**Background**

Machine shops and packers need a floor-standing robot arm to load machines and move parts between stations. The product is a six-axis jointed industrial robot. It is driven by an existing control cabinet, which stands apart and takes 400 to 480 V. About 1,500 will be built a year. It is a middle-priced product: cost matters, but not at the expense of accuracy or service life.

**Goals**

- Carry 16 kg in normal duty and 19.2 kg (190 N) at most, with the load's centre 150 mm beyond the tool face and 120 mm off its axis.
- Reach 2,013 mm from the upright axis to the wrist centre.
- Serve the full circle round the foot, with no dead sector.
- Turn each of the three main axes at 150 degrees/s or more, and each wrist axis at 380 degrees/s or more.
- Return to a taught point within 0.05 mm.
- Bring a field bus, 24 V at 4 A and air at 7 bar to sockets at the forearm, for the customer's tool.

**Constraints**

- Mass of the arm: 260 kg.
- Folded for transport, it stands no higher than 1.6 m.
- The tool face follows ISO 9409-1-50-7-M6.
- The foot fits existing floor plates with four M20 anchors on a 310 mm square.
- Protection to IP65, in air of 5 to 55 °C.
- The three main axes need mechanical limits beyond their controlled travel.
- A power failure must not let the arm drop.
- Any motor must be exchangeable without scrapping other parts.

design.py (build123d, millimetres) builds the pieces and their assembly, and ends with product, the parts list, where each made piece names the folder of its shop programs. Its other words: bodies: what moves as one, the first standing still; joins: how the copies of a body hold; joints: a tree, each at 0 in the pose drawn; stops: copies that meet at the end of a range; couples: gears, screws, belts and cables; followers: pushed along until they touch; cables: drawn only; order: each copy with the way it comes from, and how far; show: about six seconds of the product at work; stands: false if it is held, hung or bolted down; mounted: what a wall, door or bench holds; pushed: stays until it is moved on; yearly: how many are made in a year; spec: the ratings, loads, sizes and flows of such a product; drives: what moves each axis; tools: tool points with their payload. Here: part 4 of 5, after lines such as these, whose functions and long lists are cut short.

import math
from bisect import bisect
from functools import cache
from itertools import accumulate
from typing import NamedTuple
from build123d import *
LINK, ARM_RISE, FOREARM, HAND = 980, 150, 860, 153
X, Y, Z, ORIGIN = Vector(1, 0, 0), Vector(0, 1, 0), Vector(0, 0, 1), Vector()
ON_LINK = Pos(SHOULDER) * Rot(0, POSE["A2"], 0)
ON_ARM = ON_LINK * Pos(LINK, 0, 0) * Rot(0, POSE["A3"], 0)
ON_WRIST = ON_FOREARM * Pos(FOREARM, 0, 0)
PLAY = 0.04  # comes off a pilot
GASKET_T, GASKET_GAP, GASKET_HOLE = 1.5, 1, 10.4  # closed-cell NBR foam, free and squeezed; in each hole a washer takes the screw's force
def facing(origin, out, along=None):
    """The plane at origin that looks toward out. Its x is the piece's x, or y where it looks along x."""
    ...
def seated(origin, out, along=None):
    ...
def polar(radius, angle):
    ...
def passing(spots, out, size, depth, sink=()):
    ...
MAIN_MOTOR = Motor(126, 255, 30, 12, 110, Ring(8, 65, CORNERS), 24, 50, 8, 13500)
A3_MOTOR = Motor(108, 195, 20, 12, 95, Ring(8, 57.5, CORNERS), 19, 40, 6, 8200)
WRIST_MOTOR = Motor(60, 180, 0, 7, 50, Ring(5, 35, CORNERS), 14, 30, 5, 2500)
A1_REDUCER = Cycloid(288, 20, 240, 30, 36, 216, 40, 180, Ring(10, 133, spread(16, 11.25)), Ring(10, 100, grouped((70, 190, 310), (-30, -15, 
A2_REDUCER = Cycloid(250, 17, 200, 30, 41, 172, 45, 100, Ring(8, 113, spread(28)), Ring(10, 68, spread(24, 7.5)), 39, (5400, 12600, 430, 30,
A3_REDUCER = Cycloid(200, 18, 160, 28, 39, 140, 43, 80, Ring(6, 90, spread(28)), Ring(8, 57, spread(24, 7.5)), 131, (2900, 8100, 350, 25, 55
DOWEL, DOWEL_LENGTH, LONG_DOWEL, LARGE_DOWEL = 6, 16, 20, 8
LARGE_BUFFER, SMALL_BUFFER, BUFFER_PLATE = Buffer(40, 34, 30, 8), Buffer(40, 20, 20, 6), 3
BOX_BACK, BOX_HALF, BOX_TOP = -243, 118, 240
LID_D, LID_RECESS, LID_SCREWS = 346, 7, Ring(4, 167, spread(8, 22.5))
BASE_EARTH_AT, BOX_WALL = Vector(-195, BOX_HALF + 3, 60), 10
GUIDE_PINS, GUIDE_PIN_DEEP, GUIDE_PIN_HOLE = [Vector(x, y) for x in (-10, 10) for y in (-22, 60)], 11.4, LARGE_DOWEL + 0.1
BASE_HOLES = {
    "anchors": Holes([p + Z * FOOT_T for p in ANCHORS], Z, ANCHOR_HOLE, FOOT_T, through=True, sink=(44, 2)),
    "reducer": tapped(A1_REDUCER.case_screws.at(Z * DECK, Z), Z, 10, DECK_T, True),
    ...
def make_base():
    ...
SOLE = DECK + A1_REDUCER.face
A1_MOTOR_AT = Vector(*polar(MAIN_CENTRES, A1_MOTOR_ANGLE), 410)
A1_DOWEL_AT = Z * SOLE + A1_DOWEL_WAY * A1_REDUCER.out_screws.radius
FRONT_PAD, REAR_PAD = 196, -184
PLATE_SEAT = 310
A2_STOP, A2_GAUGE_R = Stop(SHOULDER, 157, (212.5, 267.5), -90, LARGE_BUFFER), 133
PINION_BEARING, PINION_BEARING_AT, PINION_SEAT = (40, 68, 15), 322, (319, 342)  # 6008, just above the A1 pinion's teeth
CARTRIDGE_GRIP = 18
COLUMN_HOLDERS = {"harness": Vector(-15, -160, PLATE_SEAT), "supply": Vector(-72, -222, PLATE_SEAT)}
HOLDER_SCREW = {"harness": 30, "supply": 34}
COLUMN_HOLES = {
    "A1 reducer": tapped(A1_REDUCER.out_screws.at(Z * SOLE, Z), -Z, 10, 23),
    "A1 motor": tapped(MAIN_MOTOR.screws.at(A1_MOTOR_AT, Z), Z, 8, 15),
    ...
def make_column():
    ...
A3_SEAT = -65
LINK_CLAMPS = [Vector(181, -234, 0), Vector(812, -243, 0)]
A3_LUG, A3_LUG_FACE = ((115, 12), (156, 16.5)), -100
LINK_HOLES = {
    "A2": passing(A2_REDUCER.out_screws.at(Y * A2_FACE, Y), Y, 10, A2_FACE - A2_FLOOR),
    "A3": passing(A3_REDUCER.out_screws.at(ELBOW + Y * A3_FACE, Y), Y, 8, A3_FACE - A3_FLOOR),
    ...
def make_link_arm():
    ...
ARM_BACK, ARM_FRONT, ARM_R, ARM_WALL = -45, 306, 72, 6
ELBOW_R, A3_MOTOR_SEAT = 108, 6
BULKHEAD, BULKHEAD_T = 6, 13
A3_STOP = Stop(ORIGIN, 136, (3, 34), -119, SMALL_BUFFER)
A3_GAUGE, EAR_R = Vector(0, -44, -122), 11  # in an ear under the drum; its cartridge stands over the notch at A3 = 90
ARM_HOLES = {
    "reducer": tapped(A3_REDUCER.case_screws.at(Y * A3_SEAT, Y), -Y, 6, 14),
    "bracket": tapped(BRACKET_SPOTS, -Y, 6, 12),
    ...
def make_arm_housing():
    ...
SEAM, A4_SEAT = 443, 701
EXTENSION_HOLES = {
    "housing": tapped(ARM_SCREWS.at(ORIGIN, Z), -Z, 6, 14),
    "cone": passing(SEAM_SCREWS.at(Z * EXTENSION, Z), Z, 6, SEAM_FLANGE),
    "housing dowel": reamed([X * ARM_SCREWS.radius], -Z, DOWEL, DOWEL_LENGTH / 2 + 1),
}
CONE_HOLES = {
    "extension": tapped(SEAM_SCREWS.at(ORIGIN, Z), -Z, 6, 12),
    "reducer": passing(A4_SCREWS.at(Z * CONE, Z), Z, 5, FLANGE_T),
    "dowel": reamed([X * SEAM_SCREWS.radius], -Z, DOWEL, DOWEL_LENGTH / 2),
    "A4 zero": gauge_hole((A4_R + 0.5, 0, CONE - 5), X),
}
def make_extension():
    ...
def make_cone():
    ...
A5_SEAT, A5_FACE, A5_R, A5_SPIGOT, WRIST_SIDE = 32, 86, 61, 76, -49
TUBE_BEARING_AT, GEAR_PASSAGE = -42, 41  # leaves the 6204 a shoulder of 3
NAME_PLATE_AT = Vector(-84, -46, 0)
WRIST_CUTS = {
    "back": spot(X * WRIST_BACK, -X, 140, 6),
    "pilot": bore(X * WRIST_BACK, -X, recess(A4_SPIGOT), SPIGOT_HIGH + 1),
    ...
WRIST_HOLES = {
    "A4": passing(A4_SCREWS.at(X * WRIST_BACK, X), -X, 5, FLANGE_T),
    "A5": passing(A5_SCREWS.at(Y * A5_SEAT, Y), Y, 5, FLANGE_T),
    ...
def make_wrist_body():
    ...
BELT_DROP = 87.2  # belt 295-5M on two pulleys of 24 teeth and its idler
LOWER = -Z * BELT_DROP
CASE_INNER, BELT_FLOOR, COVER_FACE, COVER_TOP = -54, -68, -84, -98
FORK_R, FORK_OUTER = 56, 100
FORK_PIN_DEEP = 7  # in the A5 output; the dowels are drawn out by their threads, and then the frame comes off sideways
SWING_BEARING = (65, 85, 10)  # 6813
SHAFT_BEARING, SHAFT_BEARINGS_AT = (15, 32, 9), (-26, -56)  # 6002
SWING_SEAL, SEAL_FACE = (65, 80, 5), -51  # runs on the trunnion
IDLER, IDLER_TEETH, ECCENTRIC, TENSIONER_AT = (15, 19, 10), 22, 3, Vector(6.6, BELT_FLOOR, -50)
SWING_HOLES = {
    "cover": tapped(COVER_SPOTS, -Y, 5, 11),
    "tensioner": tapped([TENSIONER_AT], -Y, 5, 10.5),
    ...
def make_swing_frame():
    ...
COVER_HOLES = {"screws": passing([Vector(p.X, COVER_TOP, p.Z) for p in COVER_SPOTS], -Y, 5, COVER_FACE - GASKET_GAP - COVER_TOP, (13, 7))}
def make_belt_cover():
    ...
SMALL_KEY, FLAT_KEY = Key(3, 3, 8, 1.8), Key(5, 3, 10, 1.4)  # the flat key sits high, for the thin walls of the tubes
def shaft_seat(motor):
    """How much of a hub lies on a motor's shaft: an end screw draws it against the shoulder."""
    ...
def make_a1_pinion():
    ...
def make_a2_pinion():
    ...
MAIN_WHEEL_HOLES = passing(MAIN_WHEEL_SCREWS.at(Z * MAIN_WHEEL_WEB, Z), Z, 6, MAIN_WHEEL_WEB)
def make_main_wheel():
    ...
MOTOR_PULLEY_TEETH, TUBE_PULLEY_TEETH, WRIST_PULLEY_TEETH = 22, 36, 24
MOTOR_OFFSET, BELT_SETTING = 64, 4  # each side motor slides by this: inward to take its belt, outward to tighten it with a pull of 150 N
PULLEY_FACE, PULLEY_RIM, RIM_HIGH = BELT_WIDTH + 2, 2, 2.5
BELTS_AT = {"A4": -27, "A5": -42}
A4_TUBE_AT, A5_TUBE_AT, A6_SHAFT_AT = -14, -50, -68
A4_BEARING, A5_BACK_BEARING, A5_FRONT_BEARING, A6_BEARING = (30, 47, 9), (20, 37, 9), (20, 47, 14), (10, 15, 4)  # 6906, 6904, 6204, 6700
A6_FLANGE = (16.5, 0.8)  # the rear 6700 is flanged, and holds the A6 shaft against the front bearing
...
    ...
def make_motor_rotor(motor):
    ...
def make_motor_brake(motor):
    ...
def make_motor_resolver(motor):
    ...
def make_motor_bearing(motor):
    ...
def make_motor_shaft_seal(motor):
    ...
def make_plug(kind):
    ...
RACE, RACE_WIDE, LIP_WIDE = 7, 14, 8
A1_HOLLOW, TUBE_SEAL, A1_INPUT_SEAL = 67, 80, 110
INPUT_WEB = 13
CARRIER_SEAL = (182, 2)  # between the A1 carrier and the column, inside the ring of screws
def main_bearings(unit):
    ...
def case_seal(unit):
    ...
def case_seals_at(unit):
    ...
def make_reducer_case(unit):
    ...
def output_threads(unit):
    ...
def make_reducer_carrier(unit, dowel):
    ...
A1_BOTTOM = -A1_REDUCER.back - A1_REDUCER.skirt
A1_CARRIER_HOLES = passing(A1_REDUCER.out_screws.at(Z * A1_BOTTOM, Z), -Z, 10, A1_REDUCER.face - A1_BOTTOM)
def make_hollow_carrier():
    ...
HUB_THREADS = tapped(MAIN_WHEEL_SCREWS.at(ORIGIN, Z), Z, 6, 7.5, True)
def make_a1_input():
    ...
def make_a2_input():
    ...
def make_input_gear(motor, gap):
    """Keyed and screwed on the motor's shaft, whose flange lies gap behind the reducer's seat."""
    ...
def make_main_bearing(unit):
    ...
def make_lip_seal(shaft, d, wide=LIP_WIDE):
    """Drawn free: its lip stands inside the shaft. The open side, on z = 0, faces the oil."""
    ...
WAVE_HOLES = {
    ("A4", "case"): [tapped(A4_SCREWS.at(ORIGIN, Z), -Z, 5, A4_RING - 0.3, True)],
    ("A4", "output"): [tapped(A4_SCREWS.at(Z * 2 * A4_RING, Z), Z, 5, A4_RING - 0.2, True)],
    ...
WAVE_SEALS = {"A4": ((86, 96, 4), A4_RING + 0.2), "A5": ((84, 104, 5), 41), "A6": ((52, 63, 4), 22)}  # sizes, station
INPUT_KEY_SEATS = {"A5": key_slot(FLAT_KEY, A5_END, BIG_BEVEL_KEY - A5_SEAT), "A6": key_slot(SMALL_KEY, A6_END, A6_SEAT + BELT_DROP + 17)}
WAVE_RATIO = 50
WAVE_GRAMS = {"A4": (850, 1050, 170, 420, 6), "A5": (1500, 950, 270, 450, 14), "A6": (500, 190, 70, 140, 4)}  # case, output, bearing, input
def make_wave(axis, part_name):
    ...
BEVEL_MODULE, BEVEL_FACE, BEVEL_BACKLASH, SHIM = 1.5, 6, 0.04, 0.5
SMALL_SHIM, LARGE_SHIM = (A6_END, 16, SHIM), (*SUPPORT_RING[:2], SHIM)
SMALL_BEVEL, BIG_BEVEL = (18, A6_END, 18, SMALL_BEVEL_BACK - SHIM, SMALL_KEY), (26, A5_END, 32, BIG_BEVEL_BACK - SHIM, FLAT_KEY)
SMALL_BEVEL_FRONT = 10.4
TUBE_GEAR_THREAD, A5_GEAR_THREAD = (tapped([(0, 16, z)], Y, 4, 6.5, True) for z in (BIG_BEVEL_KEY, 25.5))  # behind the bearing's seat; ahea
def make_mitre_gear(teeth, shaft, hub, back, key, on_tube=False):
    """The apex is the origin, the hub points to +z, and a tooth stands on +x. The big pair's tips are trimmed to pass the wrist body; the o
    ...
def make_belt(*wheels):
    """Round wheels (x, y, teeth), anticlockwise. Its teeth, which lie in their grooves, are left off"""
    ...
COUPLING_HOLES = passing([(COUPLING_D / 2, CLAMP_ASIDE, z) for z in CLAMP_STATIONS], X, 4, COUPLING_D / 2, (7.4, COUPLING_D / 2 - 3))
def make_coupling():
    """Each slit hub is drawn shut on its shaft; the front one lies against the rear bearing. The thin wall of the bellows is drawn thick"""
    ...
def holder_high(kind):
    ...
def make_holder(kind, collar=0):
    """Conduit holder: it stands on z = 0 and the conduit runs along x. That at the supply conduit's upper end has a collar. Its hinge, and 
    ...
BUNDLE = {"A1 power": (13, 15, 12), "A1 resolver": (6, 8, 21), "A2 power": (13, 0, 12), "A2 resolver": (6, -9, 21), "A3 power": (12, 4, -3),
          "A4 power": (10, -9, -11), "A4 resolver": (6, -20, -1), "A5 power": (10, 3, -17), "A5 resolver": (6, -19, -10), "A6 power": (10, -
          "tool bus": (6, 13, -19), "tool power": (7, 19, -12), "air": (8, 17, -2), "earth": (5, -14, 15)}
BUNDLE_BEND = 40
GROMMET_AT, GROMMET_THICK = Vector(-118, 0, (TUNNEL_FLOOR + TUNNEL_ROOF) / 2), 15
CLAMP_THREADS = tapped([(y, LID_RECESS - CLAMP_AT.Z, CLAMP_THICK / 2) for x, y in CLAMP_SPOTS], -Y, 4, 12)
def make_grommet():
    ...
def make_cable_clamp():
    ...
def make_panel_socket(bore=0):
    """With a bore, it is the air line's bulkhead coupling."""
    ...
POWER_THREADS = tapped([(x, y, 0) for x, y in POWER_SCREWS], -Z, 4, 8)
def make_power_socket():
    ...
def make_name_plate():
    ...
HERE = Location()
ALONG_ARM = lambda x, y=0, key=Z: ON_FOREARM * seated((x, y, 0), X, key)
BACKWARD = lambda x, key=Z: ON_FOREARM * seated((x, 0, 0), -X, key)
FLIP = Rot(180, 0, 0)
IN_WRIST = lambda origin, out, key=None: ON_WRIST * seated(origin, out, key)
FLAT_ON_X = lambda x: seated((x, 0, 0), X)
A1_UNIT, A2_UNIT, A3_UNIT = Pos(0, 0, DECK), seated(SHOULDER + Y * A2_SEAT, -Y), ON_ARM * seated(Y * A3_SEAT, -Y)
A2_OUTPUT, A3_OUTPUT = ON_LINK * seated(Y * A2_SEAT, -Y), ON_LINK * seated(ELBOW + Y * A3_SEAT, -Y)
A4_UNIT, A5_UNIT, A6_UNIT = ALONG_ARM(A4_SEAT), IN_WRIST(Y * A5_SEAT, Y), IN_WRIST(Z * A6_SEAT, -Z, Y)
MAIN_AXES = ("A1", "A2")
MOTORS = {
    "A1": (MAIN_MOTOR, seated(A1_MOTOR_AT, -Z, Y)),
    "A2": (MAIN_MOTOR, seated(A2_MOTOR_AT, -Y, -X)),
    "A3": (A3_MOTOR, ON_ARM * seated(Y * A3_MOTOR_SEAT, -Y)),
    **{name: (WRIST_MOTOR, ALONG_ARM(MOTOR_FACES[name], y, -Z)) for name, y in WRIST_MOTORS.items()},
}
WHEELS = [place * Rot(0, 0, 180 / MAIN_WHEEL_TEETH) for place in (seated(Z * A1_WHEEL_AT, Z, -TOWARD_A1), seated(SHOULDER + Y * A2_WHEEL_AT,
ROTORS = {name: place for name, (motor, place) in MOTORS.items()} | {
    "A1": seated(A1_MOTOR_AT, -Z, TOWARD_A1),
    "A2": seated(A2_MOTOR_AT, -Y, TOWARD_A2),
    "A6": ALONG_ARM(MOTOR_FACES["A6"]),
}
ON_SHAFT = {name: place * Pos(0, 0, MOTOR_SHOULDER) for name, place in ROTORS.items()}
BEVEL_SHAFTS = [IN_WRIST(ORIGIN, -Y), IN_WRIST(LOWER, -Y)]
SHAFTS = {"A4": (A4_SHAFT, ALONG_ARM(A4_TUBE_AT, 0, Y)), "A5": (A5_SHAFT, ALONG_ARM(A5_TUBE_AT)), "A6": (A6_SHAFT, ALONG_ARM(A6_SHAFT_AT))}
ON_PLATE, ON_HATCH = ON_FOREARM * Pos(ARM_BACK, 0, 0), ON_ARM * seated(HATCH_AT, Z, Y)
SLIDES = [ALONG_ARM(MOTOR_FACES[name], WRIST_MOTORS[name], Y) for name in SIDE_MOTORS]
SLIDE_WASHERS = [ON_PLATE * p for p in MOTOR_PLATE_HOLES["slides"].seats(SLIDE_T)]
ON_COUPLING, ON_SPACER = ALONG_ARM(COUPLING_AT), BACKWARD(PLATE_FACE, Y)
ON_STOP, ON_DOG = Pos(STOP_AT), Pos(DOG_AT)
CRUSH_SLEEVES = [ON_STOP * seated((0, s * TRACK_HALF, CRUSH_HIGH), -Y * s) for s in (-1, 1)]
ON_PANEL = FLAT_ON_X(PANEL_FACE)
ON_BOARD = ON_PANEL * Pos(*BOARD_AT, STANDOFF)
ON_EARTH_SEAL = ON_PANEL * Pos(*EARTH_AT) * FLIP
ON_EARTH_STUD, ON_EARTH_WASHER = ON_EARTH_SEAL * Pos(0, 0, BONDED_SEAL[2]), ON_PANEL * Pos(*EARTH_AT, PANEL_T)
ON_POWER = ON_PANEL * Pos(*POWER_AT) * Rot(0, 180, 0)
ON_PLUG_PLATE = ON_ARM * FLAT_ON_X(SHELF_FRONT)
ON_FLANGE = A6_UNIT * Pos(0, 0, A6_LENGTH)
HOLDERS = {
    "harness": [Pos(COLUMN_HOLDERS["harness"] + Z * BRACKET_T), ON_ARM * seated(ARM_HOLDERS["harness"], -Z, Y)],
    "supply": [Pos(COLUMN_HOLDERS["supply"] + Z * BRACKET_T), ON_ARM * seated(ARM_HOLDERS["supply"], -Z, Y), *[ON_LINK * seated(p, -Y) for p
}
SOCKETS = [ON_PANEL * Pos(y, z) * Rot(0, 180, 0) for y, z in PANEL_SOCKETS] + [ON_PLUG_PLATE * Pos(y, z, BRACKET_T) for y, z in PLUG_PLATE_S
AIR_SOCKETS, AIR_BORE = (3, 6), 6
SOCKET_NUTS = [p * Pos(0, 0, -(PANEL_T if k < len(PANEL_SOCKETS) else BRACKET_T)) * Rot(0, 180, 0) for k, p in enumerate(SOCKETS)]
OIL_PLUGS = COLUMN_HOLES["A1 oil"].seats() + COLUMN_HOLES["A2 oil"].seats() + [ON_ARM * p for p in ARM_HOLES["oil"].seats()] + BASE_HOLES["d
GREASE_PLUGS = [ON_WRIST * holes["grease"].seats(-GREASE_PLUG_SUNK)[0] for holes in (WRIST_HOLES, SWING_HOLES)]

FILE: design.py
BUFFERS = [p.location for p in A2_STOP.seats]
SMALL_BUFFERS = [ON_ARM * p.location for p in A3_STOP.seats]
PROBES = [COLUMN_HOLES["cartridge"].seats()[0], ON_LINK * LINK_HOLES["probe"].seats()[0]]
A3_PROBE, PIN_GAP = ON_ARM * ARM_HOLES["cartridge"].seats()[0], 3
EARTH_ROD, ON_EARTH_ROD = (8, 40), BASE_HOLES["earth"].seats(18)[0]
EARTH_WASHERS = [BASE_HOLES["earth"].seats()[0], BASE_HOLES["earth"].seats(BASE_HOLES["earth"].sink[1] - BOX_WALL)[0] * FLIP]
LINK_EARTH = ON_LINK * LINK_HOLES["earth"].seats()[0]
DOWELS = [Pos(A1_DOWEL_AT - Z * DOWEL_LENGTH / 2), *[ON_LINK * LINK_HOLES[k].seats(1 - DOWEL_LENGTH / 2)[0] for k in ("A2 dowel", "A3 dowel")],
          *[ON_ARM * p for p in ARM_HOLES["dowels"].seats(-DOWEL_LENGTH / 2)], ON_ARM * ARM_HOLES["extension dowel"].seats(-DOWEL_LENGTH / 2)[0], ALONG_ARM(SEAM) * CONE_HOLES["dowel"].seats(-DOWEL_LENGTH / 2)[0]]
PULLING_DOWEL, DIAMOND_DOWEL = (ON_WRIST * facing(p + Y * (A5_FACE - FORK_OUTER - FORK_PIN_DEEP), Y, X).location for p in SWING_HOLES["dowels"].spots)
LARGE_WASHERS = [ON_SHAFT[name] * Pos(0, 0, shaft_seat(MAIN_MOTOR)) for name in MAIN_AXES]
END_WASHERS = [ON_SHAFT[name] * Pos(0, 0, shaft_seat(WRIST_MOTOR)) for name in SIDE_MOTORS]
BIG_BEVELS, SMALL_BEVELS = [BACKWARD(FOREARM), IN_WRIST(ORIGIN, Y)], [BACKWARD(FOREARM), *BEVEL_SHAFTS, IN_WRIST(LOWER, -Z, Y)]
NOSE_WASHERS = [p * Pos(0, 0, SMALL_BEVEL_FRONT) * Rot(180, 0, 0) for p in SMALL_BEVELS]
SET_SCREWS = [p * thread.seats()[0] for p, thread in zip(BIG_BEVELS, (TUBE_GEAR_THREAD, A5_GEAR_THREAD))]
ON_CLAMP = seated(CLAMP_AT - X * CLAMP_THICK / 2, X)
ON_TENSIONER = IN_WRIST(TENSIONER_AT + Z * ECCENTRIC, -Y, Z)
ON_IDLER = ON_TENSIONER * Pos(0, 0, TENSIONER_FOOT)
RIMS = [p * Pos(0, 0, PULLEY_AT + PULLEY_LENGTH) for p in BEVEL_SHAFTS]


def on(frame, holes, lift=0):
    return [frame * p for p in holes.seats(lift)]


def behind(frame, holes):
    """The heads of screws that go through these holes from their far end."""
    return [p * Rot(180, 0, 0) for p in on(frame, holes, -holes.depth)]


def holder_screws(kind, k):
    return [HOLDERS[kind][k] * Pos(0, s * HOLDER_SCREW[kind], HOLDER_SEAT) for s in (-1, 1)]


def motor_screws(*names):
    return [p for name in names for motor, place in [MOTORS[name]] for p in behind(place, passing(motor.screws.at(ORIGIN, Z), Z, motor.screws.size, motor.flange))]


ORANGE, BLACK, ZINC = "#f4661b paint", "black paint", "zinc steel"
COLUMN_HOLDER_SCREWS, ARM_HOLDER_SCREWS = (holder_screws("harness", k) + holder_screws("supply", k) for k in (0, 1))
# name: size, length, finish, body, seats
SCREWS = {
    "A1 case screw": (10, 35, ZINC, "base", on(HERE, BASE_HOLES["reducer"], A1_REDUCER.flange_t)),
    "A1 output screw": (10, 100, ZINC, "column", on(A1_UNIT, A1_CARRIER_HOLES)),
    "A1 wheel screw": (6, 14, ZINC, "A1 input", on(WHEELS[0], MAIN_WHEEL_HOLES)),
    "A1 pinion screw": (8, 20, ZINC, "A1 rotor", [LARGE_WASHERS[0] * Pos(0, 0, 3)]),
    "A1 motor screw": (8, 25, ZINC, "column", motor_screws("A1")),
    "A2 case screw": (8, 30, ORANGE, "column", on(HERE, COLUMN_HOLES["A2 reducer"], A2_REDUCER.flange_t)),
    "A2 wheel screw": (6, 14, ZINC, "A2 input", on(WHEELS[1], MAIN_WHEEL_HOLES)),
    "A2 pinion screw": (8, 20, ZINC, "A2 rotor", [LARGE_WASHERS[1] * Pos(0, 0, 3)]),
    "A2 motor screw": (8, 25, ZINC, "column", motor_screws("A2")),
    "A2 output screw": (10, 35, ORANGE, "link", behind(ON_LINK, LINK_HOLES["A2"])),
    "A3 output screw": (8, 30, ORANGE, "link", behind(ON_LINK, LINK_HOLES["A3"])),
    "A3 case screw": (6, 30, ORANGE, "arm", on(ON_ARM, ARM_HOLES["reducer"], A3_REDUCER.flange_t)),
    "A3 pinion screw": (5, 25, ZINC, "A3 rotor", [ROTORS["A3"] * Pos(0, 0, A3_MOTOR.shaft_length + INPUT_WEB)]),
    "A3 motor screw": (8, 25, ZINC, "arm", motor_screws("A3")),
    "Motor plate screw": (6, 20, ZINC, "arm", on(ON_PLATE, MOTOR_PLATE_HOLES["housing"])),
    "Retainer screw": (5, 12, ZINC, "arm", on(ON_ARM, ARM_HOLES["retainer"], RETAINER.t)),
    "Hatch screw": (5, 12, ORANGE, "arm", on(ON_ARM, ARM_HOLES["hatch"], GASKET_GAP + HATCH.t)),
    "Coupling screw": (4, 10, "blackened steel", "A6 shaft", on(ON_COUPLING, COUPLING_HOLES)),
    "Wrist motor screw": (5, 12, ZINC, "arm", motor_screws(*SIDE_MOTORS)),
    "Slide screw": (5, 16, ZINC, "arm", [p * Pos(0, 0, 1) for p in SLIDE_WASHERS]),
    "A6 motor screw": (5, 65, ZINC, "arm", motor_screws("A6")),
    "A4 pulley screw": (5, 16, ZINC, "A4 rotor", [END_WASHERS[0] * Pos(0, 0, 2)]),
    "Motor pulley screw": (5, 16, ZINC, "A5 rotor", [END_WASHERS[1] * Pos(0, 0, 2)]),
    "Extension screw": (6, 20, ORANGE, "arm", behind(ON_ARM, ARM_HOLES["extension"])),
    "Cone screw": (6, 20, ZINC, "arm", behind(ALONG_ARM(ARM_FRONT), EXTENSION_HOLES["cone"])),
    "A4 case screw": (5, 16, ORANGE, "arm", behind(ALONG_ARM(SEAM), CONE_HOLES["reducer"])),
    "A4 output screw": (5, 16, ORANGE, "wrist", behind(ON_WRIST, WRIST_HOLES["A4"])),
    "A5 case screw": (5, 16, ORANGE, "wrist", behind(ON_WRIST, WRIST_HOLES["A5"])),
    "A5 output screw": (5, 16, ORANGE, "swing", on(ON_WRIST, SWING_HOLES["A5"])),
    "Trunnion screw": (5, 25, ZINC, "wrist", on(BEVEL_SHAFTS[0], TRUNNION_HOLES)),
    "Upper pulley screw": (5, 10, ZINC, "cross shaft", [RIMS[0] * Pos(0, 0, PULLEY_RIM)]),
    "Lower pulley screw": (5, 10, ZINC, "lower shaft", [RIMS[1] * Pos(0, 0, PULLEY_RIM)]),
    "Tensioner screw": (5, 25, ZINC, "swing", on(ON_TENSIONER, TENSIONER_HOLE)),
    "Gear screw": (4, 10, ZINC, None, [p * Pos(0, 0, 1) for p in NOSE_WASHERS]),
    "Cover screw": (5, 16, ORANGE, "swing", on(ON_WRIST, COVER_HOLES["screws"])),
    "A6 case screw": (4, 35, ORANGE, "swing", on(A6_UNIT, WAVE_HOLES["A6", "case"][0])),
    "Flange screw": (4, 10, ZINC, "flange", on(ON_FLANGE, FLANGE_HOLES["reducer"])),
    "Lid screw": (4, 8, ZINC, "base", on(HERE, BASE_HOLES["lid"], PANEL_T)),
    "Clamp screw": (4, 12, ZINC, "base", on(ON_CLAMP, CLAMP_THREADS, PANEL_T)),
    "Panel screw": (5, 12, ZINC, "base", on(HERE, BASE_HOLES["plate"], BOX_BACK - PANEL_FACE)),
    "Power socket screw": (4, 8, ZINC, "base", on(ON_POWER, POWER_THREADS, PANEL_T)),
    "Board screw": (3, 6, ZINC, "base", [ON_BOARD * Pos(x, y, BOARD_T) for x, y in BOARD_SPOTS]),
    "Guard screw": (6, 12, ZINC, "column", on(HERE, COLUMN_HOLES["guard"], GUARD_T)),
    "Dog screw": (10, 70, BLACK, "column", on(ON_DOG, DOG_HOLES)),
    "Guide screw": (6, 35, ZINC, "base", on(ON_STOP, GUIDE_HOLES["screws"])),
    "Sleeve screw": (6, 20, ZINC, "base", [p for k in (1, 2) for p in on(ON_STOP, GUIDE_HOLES[f"sleeve {k}"])]),
    "Buffer screw": (8, 16, ZINC, "column", [p * Pos(0, 0, BUFFER_PLATE) for p in BUFFERS]),
    "Small buffer screw": (6, 14, ZINC, "arm", [p * Pos(0, 0, BUFFER_PLATE) for p in SMALL_BUFFERS]),
    "Link earth screw": (6, 12, ZINC, "link", [LINK_EARTH * Pos(0, 0, 1.6)]),
    "Conduit plate screw": (6, 12, ZINC, "column", on(HERE, COLUMN_HOLES["plate"], BRACKET_T)[:2]),
    "Column holder screw": (6, 45, ZINC, "column", COLUMN_HOLDER_SCREWS),
    "Link holder screw": (6, 45, ZINC, "link", holder_screws("supply", 2) + holder_screws("supply", 3)),
    "Arm holder screw": (6, 45, ZINC, "arm", ARM_HOLDER_SCREWS),
    "Bracket screw": (6, 14, ZINC, "arm", on(ON_ARM, ARM_HOLES["bracket"], BRACKET_T)),
    "Under pad screw": (6, 14, ZINC, "arm", on(ON_ARM, ARM_HOLES["plug plate"], BRACKET_T)),
    "Plug plate screw": (6, 12, ZINC, "arm", [ON_ARM * seated(p, X) for p in STRAP_SPOTS]),
}
# Screws that clamp too little to keep their preload lie on ribbed, dished washers, which they press flat
LOCK_WASHERS = {4: (4.3, 7, 0.5), 5: (5.3, 9, 0.6), 6: (6.4, 10, 0.7), 8: (8.4, 13, 0.8)}
LOCKED = ("A1 pinion screw", "A2 pinion screw", "Upper pulley screw", "Lower pulley screw", "Lid screw", "Panel screw", "Guard screw", "Link earth screw", "Conduit plate screw", "Bracket screw", "Under pad screw",
          "Gear screw", "Buffer screw", "Small buffer screw")
NUTS = [p * Pos(0, 0, -HOLDER_SEAT - BRACKET_T) * Rot(180, 0, 0) for p in COLUMN_HOLDER_SCREWS[:1] + COLUMN_HOLDER_SCREWS[2:] + ARM_HOLDER_SCREWS] + [ON_ARM * seated(p - X * 2 * BRACKET_T, -X) for p in STRAP_SPOTS]


def screws(name):
    size, length, finish, body, seats = SCREWS[name]
    lift = LOCK_WASHERS[size][2] if name in LOCKED else 0
    return [seat * Pos(0, 0, lift) * make_screw(size, length) for seat in seats]


def locked_seats(size):
    return [(name, seat) for name in LOCKED if SCREWS[name][0] == size for seat in SCREWS[name][4]] + [("Earth nut", ON_EARTH_WASHER)] * (size == EARTH_STUD[0])


def lock_washers(size):
    return [seat * make_ring(*LOCK_WASHERS[size]) for name, seat in locked_seats(size)]


def motor_parts(maker, *names):
    return [MOTORS[name][1] * maker(MOTORS[name][0]) for name in names]


def rotors(*names):
    return [ROTORS[name] * make_motor_rotor(MOTORS[name][0]) for name in names]


def motor_bearings(*names):
    return [place * Pos(0, 0, z) * make_motor_bearing(motor) for name in names for motor, place in [MOTORS[name]] for z in motor_inside(motor)[4]]


def unit_bearings(unit, place):
    return [place * Pos(0, 0, z) * make_main_bearing(unit) for z in main_bearings(unit)]


def unit_seals(unit, place):
    seats = [Pos(0, 0, unit.collar - LIP_WIDE - 1), *[Pos(0, 0, -unit.back - 1) * FLIP] * bool(unit.skirt)]
    return [place * seat * make_lip_seal(unit.carrier, unit.carrier + 2 * RACE) for seat in seats]


def input_bearings(unit, place):
    bore, d, wide = unit.input_bearing
    return [place * Pos(0, 0, z) * make_ring(bore + 0.06, d, wide) for z in unit.input_bearings_at]


def case_o_rings(unit, place):
    return [place * Pos(0, 0, z) * make_o_ring(*case_seal(unit)) for z in case_seals_at(unit)]


def wave_seal(axis, place):
    sizes, station = WAVE_SEALS[axis]
    return place * Pos(0, 0, station) * make_lip_seal(*sizes)


def side_belt(axis):
    return ALONG_ARM(BELTS_AT[axis], 0, Y * WRIST_MOTORS[axis]) * make_belt((0, 0, TUBE_PULLEY_TEETH), (MOTOR_OFFSET, 0, MOTOR_PULLEY_TEETH))


def shaft_keys(name):
    shaft, place = SHAFTS[name]
    return [place * slot.floor.location * make_key(shaft.key) for slot in shaft.slots]


BEARINGS = {
    "6008": (PINION_BEARING, [Pos(A1_MOTOR_AT.X, A1_MOTOR_AT.Y, PINION_BEARING_AT)]),
    "6906": (A4_BEARING, [ALONG_ARM(BULKHEAD)]),
    "6904": (A5_BACK_BEARING, [ALONG_ARM(BELTS_AT["A4"])]),
    "6204": (A5_FRONT_BEARING, [BACKWARD(FOREARM + TUBE_BEARING_AT)]),
    "6700": (A6_BEARING, [ALONG_ARM(x) for x in A6_MIDDLE_BEARINGS]),
    "F6700": (A6_BEARING, [ALONG_ARM(A5_TUBE_AT - A6_FLANGE[1])]),
    "6900": (A6_FRONT_BEARING, [BACKWARD(FOREARM - SMALL_BEVEL_BACK)]),
    "6002": (SHAFT_BEARING, [p * Pos(0, 0, -y) for p in BEVEL_SHAFTS for y in SHAFT_BEARINGS_AT]),
    "6813": (SWING_BEARING, [BEVEL_SHAFTS[0] * Pos(0, 0, TRUNNION_END - 2 - SWING_BEARING[2])]),
}


def rings(maker, name):
    size, places = BEARINGS[name]
    return [place * maker(size) for place in places]


if __name__ == "__main__":
    main_wheel, bevel_shaft, wrist_pulley, pulley_rim = make_main_wheel(), make_bevel_shaft(), make_wrist_pulley(), make_pulley_rim()
    motor_slide, spacer_sleeve, crush_sleeve = make_motor_slide(), make_spacer_sleeve(), make_crush_sleeve()
    assembly = Compound(children=[
        HERE * make_base(),  # Base-1
        Pos(0, 0, LID_RECESS - PANEL_T) * make_base_lid(),  # Base lid-1
        ON_CLAMP * make_cable_clamp(),  # Cable clamp-1
        FLAT_ON_X(BOX_BACK - GASKET_GAP / 2 - GASKET_T / 2) * make_gasket(),  # Gasket-1
        ON_PANEL * make_connector_plate(),  # Connector plate-1
        *[ON_PANEL * Pos(*BOARD_AT) * Pos(x, y) * make_ring(3, 4.2, STANDOFF) for x, y in BOARD_SPOTS],  # Standoff
        ON_EARTH_SEAL * make_ring(*BONDED_SEAL),  # Bonded seal-1
        ON_EARTH_STUD * make_screw(*EARTH_STUD),  # Earth stud-1
        ON_EARTH_WASHER * Pos(0, 0, LOCK_WASHERS[5][2]) * make_nut(5, 8, 4.7),  # Earth nut-1
        ON_EARTH_ROD * make_rod(*EARTH_ROD),  # Base earth stud-1
        *[place * make_ring(8.4, 16, 1.6) for place in EARTH_WASHERS],  # Base earth washer
        *[place * Pos(0, 0, 1.6) * make_nut(8, 13, 6.8) for place in EARTH_WASHERS],  # Base earth nut
        ON_STOP * make_stop_guide(),  # Stop guide-1
        ON_STOP * Pos(0, 0, GUIDE_FLOOR) * make_stop_slider(),  # Stop slider-1
        *[place * crush_sleeve for place in CRUSH_SLEEVES],  # Crush sleeve
        *[place * Pos(0, 0, CRUSH_SLEEVE[2]) * make_sleeve_buffer() for place in CRUSH_SLEEVES],  # Sleeve buffer
        *[place * make_ring(0, LARGE_DOWEL, DOWEL_LENGTH, 0.8) for place in BASE_HOLES["guide dowels"].seats(-GUIDE_PIN_DEEP)],  # Large dowel
        ON_BOARD * make_resolver_board(),  # Resolver board-1
        ON_POWER * make_power_socket(),  # Power socket-1
        *[place * make_panel_socket() for k, place in enumerate(SOCKETS) if k not in AIR_SOCKETS],  # Panel socket
        *[SOCKETS[k] * make_panel_socket(AIR_BORE) for k in AIR_SOCKETS],  # Air coupling
        *[place * make_nut(SOCKET_THREAD, 24, 4) for place in SOCKET_NUTS],  # Socket nut
        A1_UNIT * make_reducer_case(A1_REDUCER),  # A1 reducer case-1
        A1_UNIT * make_hollow_carrier(),  # A1 reducer carrier-1
        *unit_bearings(A1_REDUCER, A1_UNIT),  # A1 reducer bearing
        *unit_seals(A1_REDUCER, A1_UNIT),  # A1 reducer seal
        WHEELS[0] * make_a1_input(),  # A1 reducer input-1
        *input_bearings(A1_REDUCER, A1_UNIT),  # A1 reducer input bearing
        A1_UNIT * Pos(0, 0, A1_BOTTOM + LIP_WIDE + 1) * FLIP * make_lip_seal(A1_REDUCER.input_bearing[0], A1_INPUT_SEAL),  # A1 reducer input seal-1
        *case_o_rings(A1_REDUCER, A1_UNIT),  # A1 case O-ring
        Pos(0, 0, SOLE - 0.75) * make_o_ring(*CARRIER_SEAL),  # A1 carrier O-ring-1
        *[place * main_wheel for place in WHEELS],  # Main wheel
        HERE * make_column(),  # Column-1
        Pos(0, 0, CABLE_TUBE_LOW) * make_cable_tube(),  # Cable tube-1
        A1_UNIT * Pos(0, 0, A1_BOTTOM + LIP_WIDE) * FLIP * make_lip_seal(CABLE_TUBE_OUTSIDE, TUBE_SEAL + 0.2),  # Tube seal-1
        seated(GROMMET_AT, X) * make_grommet(),  # Grommet-1
        ON_SHAFT["A1"] * make_a1_pinion(),  # A1 pinion-1
        *rings(make_inner_ring, "6008"),  # Bearing 6008 inner
        *rings(make_outer_ring, "6008"),  # Bearing 6008 outer
        ON_SHAFT["A2"] * make_a2_pinion(),  # A2 pinion-1
        *[place * make_ring(9, 28, 3) for place in LARGE_WASHERS],  # Large end washer
        A2_UNIT * make_reducer_case(A2_REDUCER),  # A2 reducer case-1
        A2_OUTPUT * make_reducer_carrier(A2_REDUCER, LINK_HOLES["A2 dowel"].spots[0].X),  # A2 reducer carrier-1
        *unit_bearings(A2_REDUCER, A2_UNIT),  # A2 reducer bearing
        *unit_seals(A2_REDUCER, A2_UNIT),  # A2 reducer seal
        WHEELS[1] * make_a2_input(),  # A2 reducer input-1
        *input_bearings(A2_REDUCER, A2_UNIT),  # A2 reducer input bearing
        *case_o_rings(A2_REDUCER, A2_UNIT),  # A2 case O-ring
        ON_LINK * make_link_arm(),  # Link arm-1
        LINK_EARTH * make_ring(6.4, 12, 1.6),  # Link earth washer-1
        A3_UNIT * make_reducer_case(A3_REDUCER),  # A3 reducer case-1
        A3_OUTPUT * make_reducer_carrier(A3_REDUCER, LINK_HOLES["A3 dowel"].spots[0].X - LINK),  # A3 reducer carrier-1
        *unit_bearings(A3_REDUCER, A3_UNIT),  # A3 reducer bearing
        *unit_seals(A3_REDUCER, A3_UNIT),  # A3 reducer seal
        A3_UNIT * make_input_gear(A3_MOTOR, A3_MOTOR_SEAT - A3_SEAT),  # A3 reducer input-1
        *case_o_rings(A3_REDUCER, A3_UNIT),  # A3 case O-ring
        ON_ARM * make_arm_housing(),  # Arm housing-1
        BACKWARD(BULKHEAD, Y) * make_bearing_retainer(),  # Bearing retainer-1
        ON_HATCH * Pos(0, 0, (GASKET_GAP - GASKET_T) / 2) * make_hatch_gasket(),  # Hatch gasket-1
        ON_HATCH * Pos(0, 0, GASKET_GAP) * make_belt_hatch(),  # Belt hatch-1
        ON_PLATE * make_motor_plate(),  # Motor plate-1
        *[place * motor_slide for place in SLIDES],  # Motor slide
        *[place * make_ring(5.3, 10, 1) for place in SLIDE_WASHERS],  # Slide washer
        ON_SPACER * make_motor_spacer(),  # Motor spacer-1
        on(ON_SPACER, ACCESS_THREAD)[0] * make_oil_plug(ACCESS_THREAD.d, head=14, key=5),  # Access plug-1
        ALONG_ARM(ARM_FRONT) * make_extension(),  # Extension-1
        ALONG_ARM(SEAM) * make_cone(),  # Cone-1
        *motor_parts(make_motor_frame, *MAIN_AXES),  # Main motor frame
        *motor_parts(make_motor_stator, *MAIN_AXES),  # Main motor stator
        *motor_parts(make_motor_brake, *MAIN_AXES),  # Main motor brake
        *motor_parts(make_motor_resolver, *MAIN_AXES),  # Main motor resolver
        *rotors(*MAIN_AXES),  # Main motor rotor
        *motor_bearings(*MAIN_AXES),  # Main motor bearing
        *motor_parts(make_motor_shaft_seal, *MAIN_AXES),  # Main motor seal
        *motor_parts(make_motor_frame, "A3"),  # A3 motor frame
        *motor_parts(make_motor_stator, "A3"),  # A3 motor stator
        *motor_parts(make_motor_brake, "A3"),  # A3 motor brake
        *motor_parts(make_motor_resolver, "A3"),  # A3 motor resolver
        *rotors("A3"),  # A3 motor rotor
        *motor_bearings("A3"),  # A3 motor bearing
        *motor_parts(make_motor_shaft_seal, "A3"),  # A3 motor seal
        *motor_parts(make_motor_frame, *WRIST_MOTORS),  # Wrist motor frame
        *motor_parts(make_motor_stator, *WRIST_MOTORS),  # Wrist motor stator
        *motor_parts(make_motor_brake, *WRIST_MOTORS),  # Wrist motor brake
        *motor_parts(make_motor_resolver, *WRIST_MOTORS),  # Wrist motor resolver
        *rotors(*WRIST_MOTORS),  # Wrist motor rotor
        *motor_bearings(*WRIST_MOTORS),  # Wrist motor bearing
        *[MOTORS[name][1] * Pos(0, 0, -0.9) * make_o_ring(*motor_seal(MAIN_MOTOR)) for name in MAIN_AXES],  # Main motor O-ring
        MOTORS["A3"][1] * Pos(0, 0, -0.9) * make_o_ring(*motor_seal(A3_MOTOR)),  # A3 motor O-ring-1
        *[MOTORS[name][1] * Pos(socket_at(MOTORS[name][0], "power")) * make_plug("power") for name in MOTORS],  # Power plug
        *[MOTORS[name][1] * Pos(socket_at(MOTORS[name][0], "resolver")) * make_plug("resolver") for name in MOTORS],  # Resolver plug
        ON_SHAFT["A4"] * make_a4_pulley(),  # A4 pulley-1
        ON_SHAFT["A5"] * make_motor_pulley(),  # Motor pulley-1
        ON_COUPLING * make_coupling(),  # Coupling-1
        *[place * make_ring(5.5, 18, 2) for place in END_WASHERS],  # End washer
        BACKWARD(BULKHEAD, Y) * make_a4_wheel(),  # A4 wheel-1
        BACKWARD(BELTS_AT["A4"]) * make_tube_pulley(),  # Tube pulley-1
        BACKWARD(BELTS_AT["A4"] - TUBE_PULLEY_LENGTH) * make_lock_nut(),  # Lock nut-1
        side_belt("A4"),  # A4 belt-1
        side_belt("A5"),  # A5 belt-1
        SHAFTS["A4"][1] * make_a4_tube(),  # A4 tube-1
        SHAFTS["A5"][1] * make_a5_tube(),  # A5 tube-1
        SHAFTS["A6"][1] * make_a6_shaft(),  # A6 shaft-1
        *[ALONG_ARM(x) * spacer_sleeve for x in SLEEVES_AT],  # Spacer sleeve
        ALONG_ARM(NEEDLE_AT) * make_ring(NEEDLE_BEARING[0] + PLAY, *NEEDLE_BEARING[1:], 0.3),  # Needle bearing-1

        ALONG_ARM(NEEDLE_AT - 2) * make_ring(*NEEDLE_RACE, 0.5),  # Needle race-1
        *shaft_keys("A4") + shaft_keys("A5") + [A5_UNIT * INPUT_KEY_SEATS["A5"].floor.location * make_key(FLAT_KEY)],  # Flat key
        *shaft_keys("A6") + [place * slot.floor.location * make_key(SMALL_KEY) for place in BEVEL_SHAFTS for slot in BEVEL_SHAFT_SLOTS] + [A6_UNIT * INPUT_KEY_SEATS["A6"].floor.location * make_key(SMALL_KEY)],  # Small key
        A4_UNIT * make_wave("A4", "case"),  # A4 reducer case-1
        A4_UNIT * make_wave("A4", "bearing"),  # A4 reducer bearing-1
        wave_seal("A4", A4_UNIT),  # A4 reducer seal-1
        A4_UNIT * make_wave("A4", "output"),  # A4 reducer output-1
        ALONG_ARM(A4_SEAT, 0, Y) * make_wave("A4", "input"),  # A4 reducer input-1
        ON_WRIST * make_wrist_body(),  # Wrist body-1
        IN_WRIST(NAME_PLATE_AT, -Y) * make_name_plate(),  # Rating plate-1
        BIG_BEVELS[0] * make_mitre_gear(*BIG_BEVEL, on_tube=True),  # Tube mitre gear-1
        BIG_BEVELS[1] * make_mitre_gear(*BIG_BEVEL),  # A5 mitre gear-1
        *[place * make_set_screw(4, 6) for place in SET_SCREWS],  # Set screw
        *[place * make_mitre_gear(*SMALL_BEVEL) for place in SMALL_BEVELS],  # A6 mitre gear
        *[place * Pos(0, 0, BIG_BEVEL_BACK - SHIM) * make_shim(*LARGE_SHIM) for place in BIG_BEVELS],  # Large shim
        *[place * Pos(0, 0, SMALL_BEVEL_BACK - SHIM) * make_shim(*SMALL_SHIM) for place in SMALL_BEVELS],  # Small shim
        BEARINGS["6204"][1][0] * Pos(0, 0, A5_FRONT_BEARING[2]) * make_shim(*SUPPORT_RING),  # Support ring-1
        *[place * make_ring(4.3, 12, 1) for place in NOSE_WASHERS],  # Gear washer
        A5_UNIT * make_wave("A5", "case"),  # A5 reducer case-1
        A5_UNIT * make_wave("A5", "bearing"),  # A5 reducer bearing-1
        wave_seal("A5", A5_UNIT),  # A5 reducer seal-1
        A5_UNIT * make_wave("A5", "output"),  # A5 reducer output-1
        A5_UNIT * make_wave("A5", "input"),  # A5 reducer input-1
        BEVEL_SHAFTS[0] * make_trunnion(),  # Trunnion-1
        *[place * bevel_shaft for place in BEVEL_SHAFTS],  # Bevel shaft
        *[place * Pos(0, 0, PULLEY_AT) * wrist_pulley for place in BEVEL_SHAFTS],  # Wrist pulley
        *[place * pulley_rim for place in RIMS],  # Pulley rim
        IN_WRIST(-Y * (PULLEY_AT + PULLEY_RIM + 1), -Y, -Z) * make_belt((0, 0, WRIST_PULLEY_TEETH), (BELT_DROP, 0, WRIST_PULLEY_TEETH), (-TENSIONER_AT.Z - ECCENTRIC, TENSIONER_AT.X, IDLER_TEETH)),  # A6 belt-1
        *[place * Pos(0, 0, CLIP_AT) * make_circlip(SHAFT_BEARING[1], TRUNNION_GROOVE[0], 1.2) for place in BEVEL_SHAFTS],  # Small circlip
        BEARINGS["6204"][1][0] * Pos(0, 0, A5_FRONT_BEARING[2]) * make_circlip(A5_FRONT_BEARING[1], WRIST_CUTS["circlip groove"].d, 1.75),  # Large circlip-1
        *rings(make_inner_ring, "6906"),  # Bearing 6906 inner
        *rings(make_outer_ring, "6906"),  # Bearing 6906 outer
        *rings(make_inner_ring, "6904"),  # Bearing 6904 inner
        *rings(make_outer_ring, "6904"),  # Bearing 6904 outer
        *rings(make_inner_ring, "6204"),  # Bearing 6204 inner
        *rings(make_outer_ring, "6204"),  # Bearing 6204 outer
        *rings(make_inner_ring, "6700"),  # Bearing 6700 inner
        *rings(make_outer_ring, "6700"),  # Bearing 6700 outer
        *rings(make_inner_ring, "F6700"),  # Bearing F6700 inner
        *rings(make_flanged_ring, "F6700"),  # Bearing F6700 outer
        *rings(make_inner_ring, "6900"),  # Bearing 6900 inner
        *rings(make_outer_ring, "6900"),  # Bearing 6900 outer
        *rings(make_inner_ring, "6002"),  # Bearing 6002 inner
        *rings(make_outer_ring, "6002"),  # Bearing 6002 outer
        *rings(make_inner_ring, "6813"),  # Bearing 6813 inner
        *rings(make_outer_ring, "6813"),  # Bearing 6813 outer
        ON_WRIST * make_swing_frame(),  # Swing frame-1
        ON_TENSIONER * make_tensioner(),  # Tensioner-1
        ON_IDLER * make_ring(*IDLER),  # Idler ring-1
        ON_IDLER * make_idler(),  # Idler-1
        IN_WRIST(Y * (SEAL_FACE - 0.5), -Y) * make_lip_seal(SWING_SEAL[0], SWING_SEAL[1] + 0.2, SWING_SEAL[2]),  # Swing seal-1
        IN_WRIST(Y * (COVER_FACE + (GASKET_T - GASKET_GAP) / 2), -Y) * make_cover_gasket(),  # Cover gasket-1
        *[place * make_ring(5.3, 10, GASKET_GAP) for place in BASE_HOLES["plate"].seats() + on(ON_WRIST, SWING_HOLES["cover"]) + on(ON_ARM, ARM_HOLES["hatch"])],  # Gasket washer
        ON_WRIST * make_belt_cover(),  # Belt cover-1
        A6_UNIT * make_wave("A6", "case"),  # A6 reducer case-1
        A6_UNIT * make_wave("A6", "bearing"),  # A6 reducer bearing-1
        wave_seal("A6", A6_UNIT),  # A6 reducer seal-1
        A6_UNIT * make_wave("A6", "output"),  # A6 reducer output-1
        A6_UNIT * make_wave("A6", "input"),  # A6 reducer input-1
        ON_FLANGE * make_tool_flange(),  # Tool flange-1
        FLAT_ON_X(REAR_PAD - GUARD_T) * make_cable_guard(),  # Cable guard-1
        Pos(0, 0, PLATE_SEAT) * make_conduit_plate(),  # Conduit plate-1
        ON_ARM * Pos(0, 0, SHELF) * make_arm_bracket(),  # Arm bracket-1
        ON_PLUG_PLATE * make_plug_plate(),  # Plug plate-1
        *[place * make_holder("harness") for place in HOLDERS["harness"]],  # Harness holder
        *[HOLDERS["supply"][k] * make_holder("supply") for k in (0, 2, 3)],  # Supply holder
        HOLDERS["supply"][1] * make_holder("supply", HOLDER_COLLAR),  # End holder-1
        ON_DOG * make_stop_dog(),  # Stop dog-1
        *[place * make_cartridge(CARTRIDGE_GRIP + 1) for place in PROBES],  # Zeroing cartridge
        A3_PROBE * make_cartridge(A3_GAUGE.Y - A3_LUG_FACE - PIN_GAP),  # Long cartridge-1
        *[place * make_oil_plug() for place in OIL_PLUGS],  # Oil plug
        *[place * make_grease_plug() for place in GREASE_PLUGS],  # Grease plug
        *[place * make_buffer(LARGE_BUFFER) for place in BUFFERS],  # Buffer
        *[place * make_buffer(SMALL_BUFFER) for place in SMALL_BUFFERS],  # Small buffer
        *[place * make_ring(0, DOWEL, DOWEL_LENGTH, 0.6) for place in DOWELS],  # Dowel
        PULLING_DOWEL * make_pulling_dowel(),  # Pulling dowel-1
        DIAMOND_DOWEL * make_diamond_dowel(),  # Diamond dowel-1
        *[place * make_nut(6, 10, 5.2) for place in NUTS],  # Nut
        *lock_washers(4),  # M4 lock washer
        *lock_washers(5),  # M5 lock washer
        *lock_washers(6),  # M6 lock washer
        *lock_washers(8),  # M8 lock washer
        *screws("A1 case screw"),  # A1 case screw
        *screws("A1 output screw"),  # A1 output screw
        *screws("A1 wheel screw"),  # A1 wheel screw
        *screws("A1 pinion screw"),  # A1 pinion screw
        *screws("A1 motor screw"),  # A1 motor screw
        *screws("A2 case screw"),  # A2 case screw
        *screws("A2 wheel screw"),  # A2 wheel screw
        *screws("A2 pinion screw"),  # A2 pinion screw
        *screws("A2 motor screw"),  # A2 motor screw
        *screws("A2 output screw"),  # A2 output screw
        *screws("A3 output screw"),  # A3 output screw
        *screws("A3 case screw"),  # A3 case screw
        *screws("A3 pinion screw"),  # A3 pinion screw
        *screws("A3 motor screw"),  # A3 motor screw
        *screws("Motor plate screw"),  # Motor plate screw
        *screws("Retainer screw"),  # Retainer screw
        *screws("Hatch screw"),  # Hatch screw
        *screws("Coupling screw"),  # Coupling screw
        *screws("Wrist motor screw"),  # Wrist motor screw
        *screws("Slide screw"),  # Slide screw
        *screws("A6 motor screw"),  # A6 motor screw
        *screws("A4 pulley screw"),  # A4 pulley screw
        *screws("Motor pulley screw"),  # Motor pulley screw
        *screws("Extension screw"),  # Extension screw
        *screws("Cone screw"),  # Cone screw
        *screws("A4 case screw"),  # A4 case screw
        *screws("A4 output screw"),  # A4 output screw
        *screws("A5 case screw"),  # A5 case screw
        *screws("A5 output screw"),  # A5 output screw
        *screws("Trunnion screw"),  # Trunnion screw
        *screws("Upper pulley screw"),  # Upper pulley screw
        *screws("Lower pulley screw"),  # Lower pulley screw
        *screws("Tensioner screw"),  # Tensioner screw
        *screws("Gear screw"),  # Gear screw
        *screws("Cover screw"),  # Cover screw
        *screws("A6 case screw"),  # A6 case screw
        *screws("Flange screw"),  # Flange screw
        *screws("Lid screw"),  # Lid screw
        *screws("Clamp screw"),  # Clamp screw
        *screws("Panel screw"),  # Panel screw
        *screws("Power socket screw"),  # Power socket screw
        *screws("Board screw"),  # Board screw
        *screws("Guard screw"),  # Guard screw
        *screws("Dog screw"),  # Dog screw
        *screws("Guide screw"),  # Guide screw
        *screws("Sleeve screw"),  # Sleeve screw
        *screws("Buffer screw"),  # Buffer screw
        *screws("Small buffer screw"),  # Small buffer screw
        *screws("Link earth screw"),  # Link earth screw
        *screws("Conduit plate screw"),  # Conduit plate screw
        *screws("Column holder screw"),  # Column holder screw
        *screws("Link holder screw"),  # Link holder screw
        *screws("Arm holder screw"),  # Arm holder screw
        *screws("Bracket screw"),  # Bracket screw
        *screws("Under pad screw"),  # Under pad screw
        *screws("Plug plate screw"),  # Plug plate screw
    ])


# ---- Cables
def at(frame, point):
    return (frame * Pos(point)).position


def way(frame, direction):
    return at(frame, direction) - frame.position


FRAMES = {"base": HERE, "column": HERE, "link": ON_LINK, "arm": ON_ARM}


def route(*stations):
    """Stations of (body, point, direction), each in its body's own frame."""
    return [(body, at(FRAMES[body], Vector(p)), way(FRAMES[body], Vector(d)).normalized()) for body, p, d in stations]


def bundled(line, u, v):
    """One cable in a conduit: it keeps its place (u up, v sideways at the mouth) all along the line."""
    side, out = Z, []
    for body, point, heading in line:
        side = (side - heading * side.dot(heading)).normalized()
        out.append((body, point + side * u + heading.cross(side) * v, heading))
    return out


def through_holder(body, kind, foot, up, heading):
    return [(body, Vector(foot) + up * holder_high(kind) + heading * s * HOLDER_WIDTH / 2, heading) for s in (-1, 1)]


# Both conduits slide along the link arm. At A2 = -45 the supply conduit draws 70 mm from its loop over the elbow, which has 120 to spare.
HARNESS_CONDUIT = route(
    ("column", (-158, -62, 348), (0.1, -1, 0)), ("column", (-109, -138, 344), (1, -0.65, 0.03)),
    *through_holder("column", "harness", COLUMN_HOLDERS["harness"] + Z * BRACKET_T, Z, X),
    ("column", (85, -197, 381), (0.9, -0.55, 1)), ("link", (-9, -210, 56), (0.67, 0.15, -1)), ("link", (85, -180, 0), (1, 0.2, -0.05)),
    ("link", (180, -168, 0), (1, -0.1, 0)), ("link", (500, -200, 0), X), ("link", (820, -178, 0), (1, 0.05, 0)), ("link", (920, -183, 18), (1, -0.3, 0.12)),
    ("arm", (7, -232, 21), (0.43, -0.54, 1)), ("arm", (117, -243, 77), (1, 0.2, 0.04)), ("arm", (204, -185, 73), (0.55, 1, 0)),
    *through_holder("arm", "harness", ARM_HOLDERS["harness"], -Z, Y))
SUPPLY_CONDUIT = route(
    ("column", (-168, -64, 398), (-0.55, -1, -0.27)), ("column", (-181, -149, 361), (0.3, -1, -0.3)),
    *through_holder("column", "supply", COLUMN_HOLDERS["supply"] + Z * BRACKET_T, Z, X),
    ("column", (54, -257, 410), (0.7, -0.35, 1)), ("column", (88, -274, 525), (-0.05, 0, 1)),
    *through_holder("link", "supply", LINK_CLAMPS[0], -Y, X), ("link", (480, -290, 0), X), *through_holder("link", "supply", LINK_CLAMPS[1], -Y, X),
    ("link", (936, -295, 28), (1, 0, 0.06)), ("arm", (-9, -298, 74), (0.53, 0.28, 1)), ("arm", (107, -267, 126), (1, 0.16, -0.07)), ("arm", (219, -242, 103), (1, 0.4, -0.33)),
    *through_holder("arm", "supply", ARM_HOLDERS["supply"], -Z, Y))


# The run of the single cables
# From the clamp the harness lies in a loose loop round the base. So 1.14 m are free between clamp and grommet, and A1 twists them by 162 degrees a metre at most.
LOOP_R, LOOP_TOP, LOOP_BEND, LOOP_TURN = 127, 125, 44, 56
# Stations: x, y, z, and the way that it heads
SLACK_LOOP = [*[(CLAMP_AT.X + s * CLAMP_THICK / 2, 0, CLAMP_AT.Z, 0) for s in (-1, 1)], (-36, -54, CLAMP_AT.Z, -90), *[(*polar(LOOP_R, a), z, a + 90) for a, z in ((-68, 50), (0, 76), (64, 106), (128, LOOP_TOP))],
              (-LOOP_BEND - LOOP_TURN, LOOP_TURN, LOOP_TOP, -90), (-LOOP_BEND, 0, LOOP_TOP, 0)]


def rising(name, start, heading=X):
    """From the connector box through the clamp, round the loop, up the cable tube, and out through the grommet in the column's tunnel."""
    d, up, across = BUNDLE[name]
    loop = [("base", Vector(x, y, z - up) + Vector(*polar(across, a + 90)), polar(1, a)) for x, y, z, a in SLACK_LOOP]
    return route(("base", start, heading), *loop, ("base", (up, across, LOOP_TOP + LOOP_BEND), Z), ("column", (up, across, GROMMET_AT.Z - BUNDLE_BEND), Z), *[("column", (x, across, GROMMET_AT.Z + up), -X) for x in (-BUNDLE_BEND, GROMMET_AT.X)])


def plug_end(axis, kind):
    motor, place = MOTORS[axis]
    return "column" if axis in MAIN_AXES else "arm", at(place, socket_at(motor, kind) + Z * PLUG_LENGTH), -way(place, Z)


def motor_cable(name, *onward):
    axis, kind = name.split()
    k = list(MOTORS).index(axis)
    start = (PANEL_FACE + 12, POWER_AT[0], POWER_AT[1] + 16 * (k - 2.5)) if kind == "power" else at(ON_BOARD, Vector(*RESOLVER_SOCKETS[k], BOARD_T))
    return {"d": BUNDLE[name][0], "finish": "black rubber", "through": [*rising(name, start), *onward, plug_end(axis, kind)]}


def round_tower(name, *onward):
    d, up, across = BUNDLE[name]
    z = GROMMET_AT.Z + up
    return motor_cable(name, *route(("column", (across - 176, 60, z), Y), ("column", (across - 164, 160 - across / 2, z + 6), (0.55, 0.8, 0.15)), *onward))


def to_a2(z, x, plug_z):
    return ("column", (-85, 174, z), (1, 0.1, 0.35)), ("column", (x, 196, plug_z - 32), (0.35, 0.3, 1))


def to_wrist(spot_in_conduit, y, z, *onward):
    """Out of the harness conduit, and back between the A3 motor and the arm housing."""
    return [*bundled(HARNESS_CONDUIT, *polar(12, spot_in_conduit)), *route(("arm", (186, y - 36, z - 12), (-0.55, 1, 0)), ("arm", (115, y, z), -X), ("arm", (-45, y, z + 4), -X), *onward)]


def to_a3(spot_in_conduit, z):
    return [*bundled(HARNESS_CONDUIT, *spot_in_conduit), *route(("arm", (172, 5, 30 + z / 2), (-0.9, 0.8, -0.3)))]


def supply_line(name, k, finish, spot_in_conduit):
    """From a socket in the base to one of the plug plate."""
    inner_end = lambda socket: at(socket, -Z * 14)
    return {"d": BUNDLE[name][0], "finish": finish, "through": [*rising(name, inner_end(SOCKETS[k + 1])), *bundled(SUPPLY_CONDUIT, *spot_in_conduit), ("arm", inner_end(SOCKETS[len(PANEL_SOCKETS) + k]), X)]}


def earth_wire(*through):
    return {"d": BUNDLE["earth"][0], "finish": "green plastic", "through": list(through)}


EARTH_POLE, EARTH_POST = Vector(PANEL_FACE + 12, POWER_AT[0], POWER_AT[1] - 49), at(ON_EARTH_ROD, -Z * EARTH_ROD[1])

# Supply rails. All come from the control cabinet (400 to 480 V AC), which holds their breakers and fuses, and is left out:
# - Six inverters, 3 x 400 V, at the power socket (40 A a pole). Peak current and cores: A1 and A2 20 A on 2.5 mm2, A3 11 A on 1.5 mm2, A4 to A6 5 A on 0.75 mm2.
# - Six brake outputs, 24 V 1 A, at the power socket. Each motor's power cable carries three phases, earth and the brake pair to its power plug (28 A).
# - 24 V 0.5 A and the RS-485 link at panel socket 1, by the data cable to J1 of the resolver board, which has a 0.75 A fuse and makes 5 V and 3.3 V.
# - The board excites the six resolvers and reads their sine, cosine and winding temperature: J2 to J7, by the resolver cables to the resolver plugs.
# - For the tool: a field bus and 24 V 4 A from panel sockets 2 and 3 to sockets 4 and 5, and air at 7 bar from air coupling 1 to 2, through the supply conduit.
# - Earth runs on 6 mm2 from the power socket to the stud of the connector plate and to the M8 stud through the base's wall, whose outer end takes the cell's second conductor of 10 mm2.
#   From that stud a wire goes with the harness to the link arm. Each power cable earths its motor's frame, which lies bare on column or arm.
# Emergency stop, guard door and enabling switch are wired on two channels in the cabinet: they cut the inverters' torque and the brakes' 24 V. There is no fan.
CABLES = [
    {"d": CONDUIT["harness"], "finish": "black plastic", "through": HARNESS_CONDUIT},
    {"d": CONDUIT["supply"], "finish": "black plastic", "through": SUPPLY_CONDUIT},
    round_tower("A1 power", ("column", (-80, 178, 450), (0.4, -0.1, 1))),
    round_tower("A1 resolver", ("column", (-100, 172, 455), (0.3, -0.1, 1))),
    round_tower("A2 power", *to_a2(393, -30, 475)),
    round_tower("A2 resolver", *to_a2(384, -20, 445)),
    motor_cable("A3 power", *to_a3((0, 0), 15)),
    motor_cable("A3 resolver", *to_a3(polar(12, 0), -15)),
    motor_cable("A4 power", *to_wrist(48, 68, 66)),
    motor_cable("A4 resolver", *to_wrist(96, 58, 66)),
    motor_cable("A5 power", *to_wrist(144, 24, 66, ("arm", (-100, -25, 88), (-0.4, -1, 0.3)))),
    motor_cable("A5 resolver", *to_wrist(192, 24, 76, ("arm", (-98, -25, 98), (-0.4, -1, 0.2)))),
    motor_cable("A6 power", *to_wrist(240, 46, 66)),
    motor_cable("A6 resolver", *to_wrist(288, 36, 66)),
    supply_line("tool bus", 0, "black rubber", (-8, -12)), supply_line("tool power", 1, "black rubber", (-14, 0)), supply_line("air", 2, "blue plastic", (-8, 12)),
    {"d": 6, "finish": "black rubber", "through": route(("base", at(SOCKETS[0], -Z * 14), X), ("base", (-208, 3, 186), (0, 1, -0.3)), ("base", at(ON_BOARD, Vector(*DATA_SOCKET, BOARD_T)), -X))},
    earth_wire(*route(("base", EARTH_POLE, X), ("base", (PANEL_FACE + 30, POWER_AT[0], 53), -Z), ("base", at(ON_EARTH_STUD, -Z * EARTH_STUD[1]), -X))),
    earth_wire(*route(("base", EARTH_POLE, X), ("base", (EARTH_POST.X, -25, 36), Y), ("base", EARTH_POST, Y))),
    earth_wire(*rising("earth", EARTH_POST, -Y), *bundled(HARNESS_CONDUIT, *polar(12, 324))[:6], ("link", at(LINK_EARTH, Z * 8.3), Y)),
]


# ---- The product
def copies(name, *numbers):
    return [f"{name}-{k}" for k in numbers or (1,)]


def every(name):
    return copies(name, *range(1, len(SCREWS[name][4]) + 1))


def washers_under(name):
    return [f"M{size} lock washer-{k + 1}" for size in LOCK_WASHERS for k, (screw, seat) in enumerate(locked_seats(size)) if screw == name]


def made(name, material, finish, **more):
    return {name: {"folder": name.lower().replace(" ", "_"), "material": material, "finish": finish, **more}}


def bought(name, what, finish, grams=None, threads=(), **more):
    return {name: {"bought": what, "finish": finish, **({"grams": round(grams, 1)} if grams else {}), **({"threads": list(threads)} if threads else {}), **more}}


def motor_pieces(name, motor, rating):
    finishes = {"frame": "#1d1e24 paint", "stator": "copper", "rotor": "steel", "brake": "blackened steel", "resolver": "brass", "bearing": "steel"}
    threads = {"frame": [male(PLUGS[k][0], 1, p.Z, p.Z + PLUG_THREAD, p.X, p.Y) for k in PLUGS for p in [socket_at(motor, k)]], "rotor": shaft_thread(motor).threads()}
    what = f"AC servo motor {rating}, with 24 V brake, resolver and thermal protector" + ", oil-tight, with FKM shaft seal {} x {} x {}".format(*shaft_seal(motor)) * bool(motor.cap)
    seal = bought(f"{name} motor seal", what, "black rubber", **SEAL_RUBBER) if motor.cap else {}
    return {k: v for part, share in MOTOR_SHARES.items() for k, v in bought(f"{name} motor {part}", what, finishes[part], share * motor.grams, threads.get(part, ())).items()} | seal


SEAL_RUBBER = {"material": "rubber FKM"}


def cycloid_pieces(name, unit, rating, finish):
    threads = {"input": HUB_THREADS.threads() * (name in MAIN_AXES), "carrier": output_threads(unit).threads() * (unit is not A1_REDUCER)}
    finishes = {"case": finish, "carrier": finish, "bearing": "steel", "seal": "black rubber", "input": "steel", "input bearing": "steel", "input seal": "black rubber"}
    return {k: v for part, grams in zip(finishes, unit.grams) for k, v in bought(f"{name} reducer {part}", f"cycloidal reducer {unit.ratio}:1, {rating}, with main bearings", finishes[part], grams, threads.get(part, ()), **SEAL_RUBBER if "seal" in part else {}).items()}


def wave_pieces(name, rating):
    threads = lambda part: [t for holes in WAVE_HOLES.get((name, part), ()) if holes.kind == "tapped" for t in holes.threads()]
    finishes = {"case": ORANGE, "output": "steel" if name == "A6" else ORANGE, "bearing": "steel", "input": "steel", "seal": "black rubber"}
    return {k: v for part, grams in zip(finishes, WAVE_GRAMS[name]) for k, v in bought(f"{name} reducer {part}", f"strain wave reducer {WAVE_RATIO}:1, {rating}, with crossed roller bearing", finishes[part], grams, threads(part), **SEAL_RUBBER if part == "seal" else {}).items()}
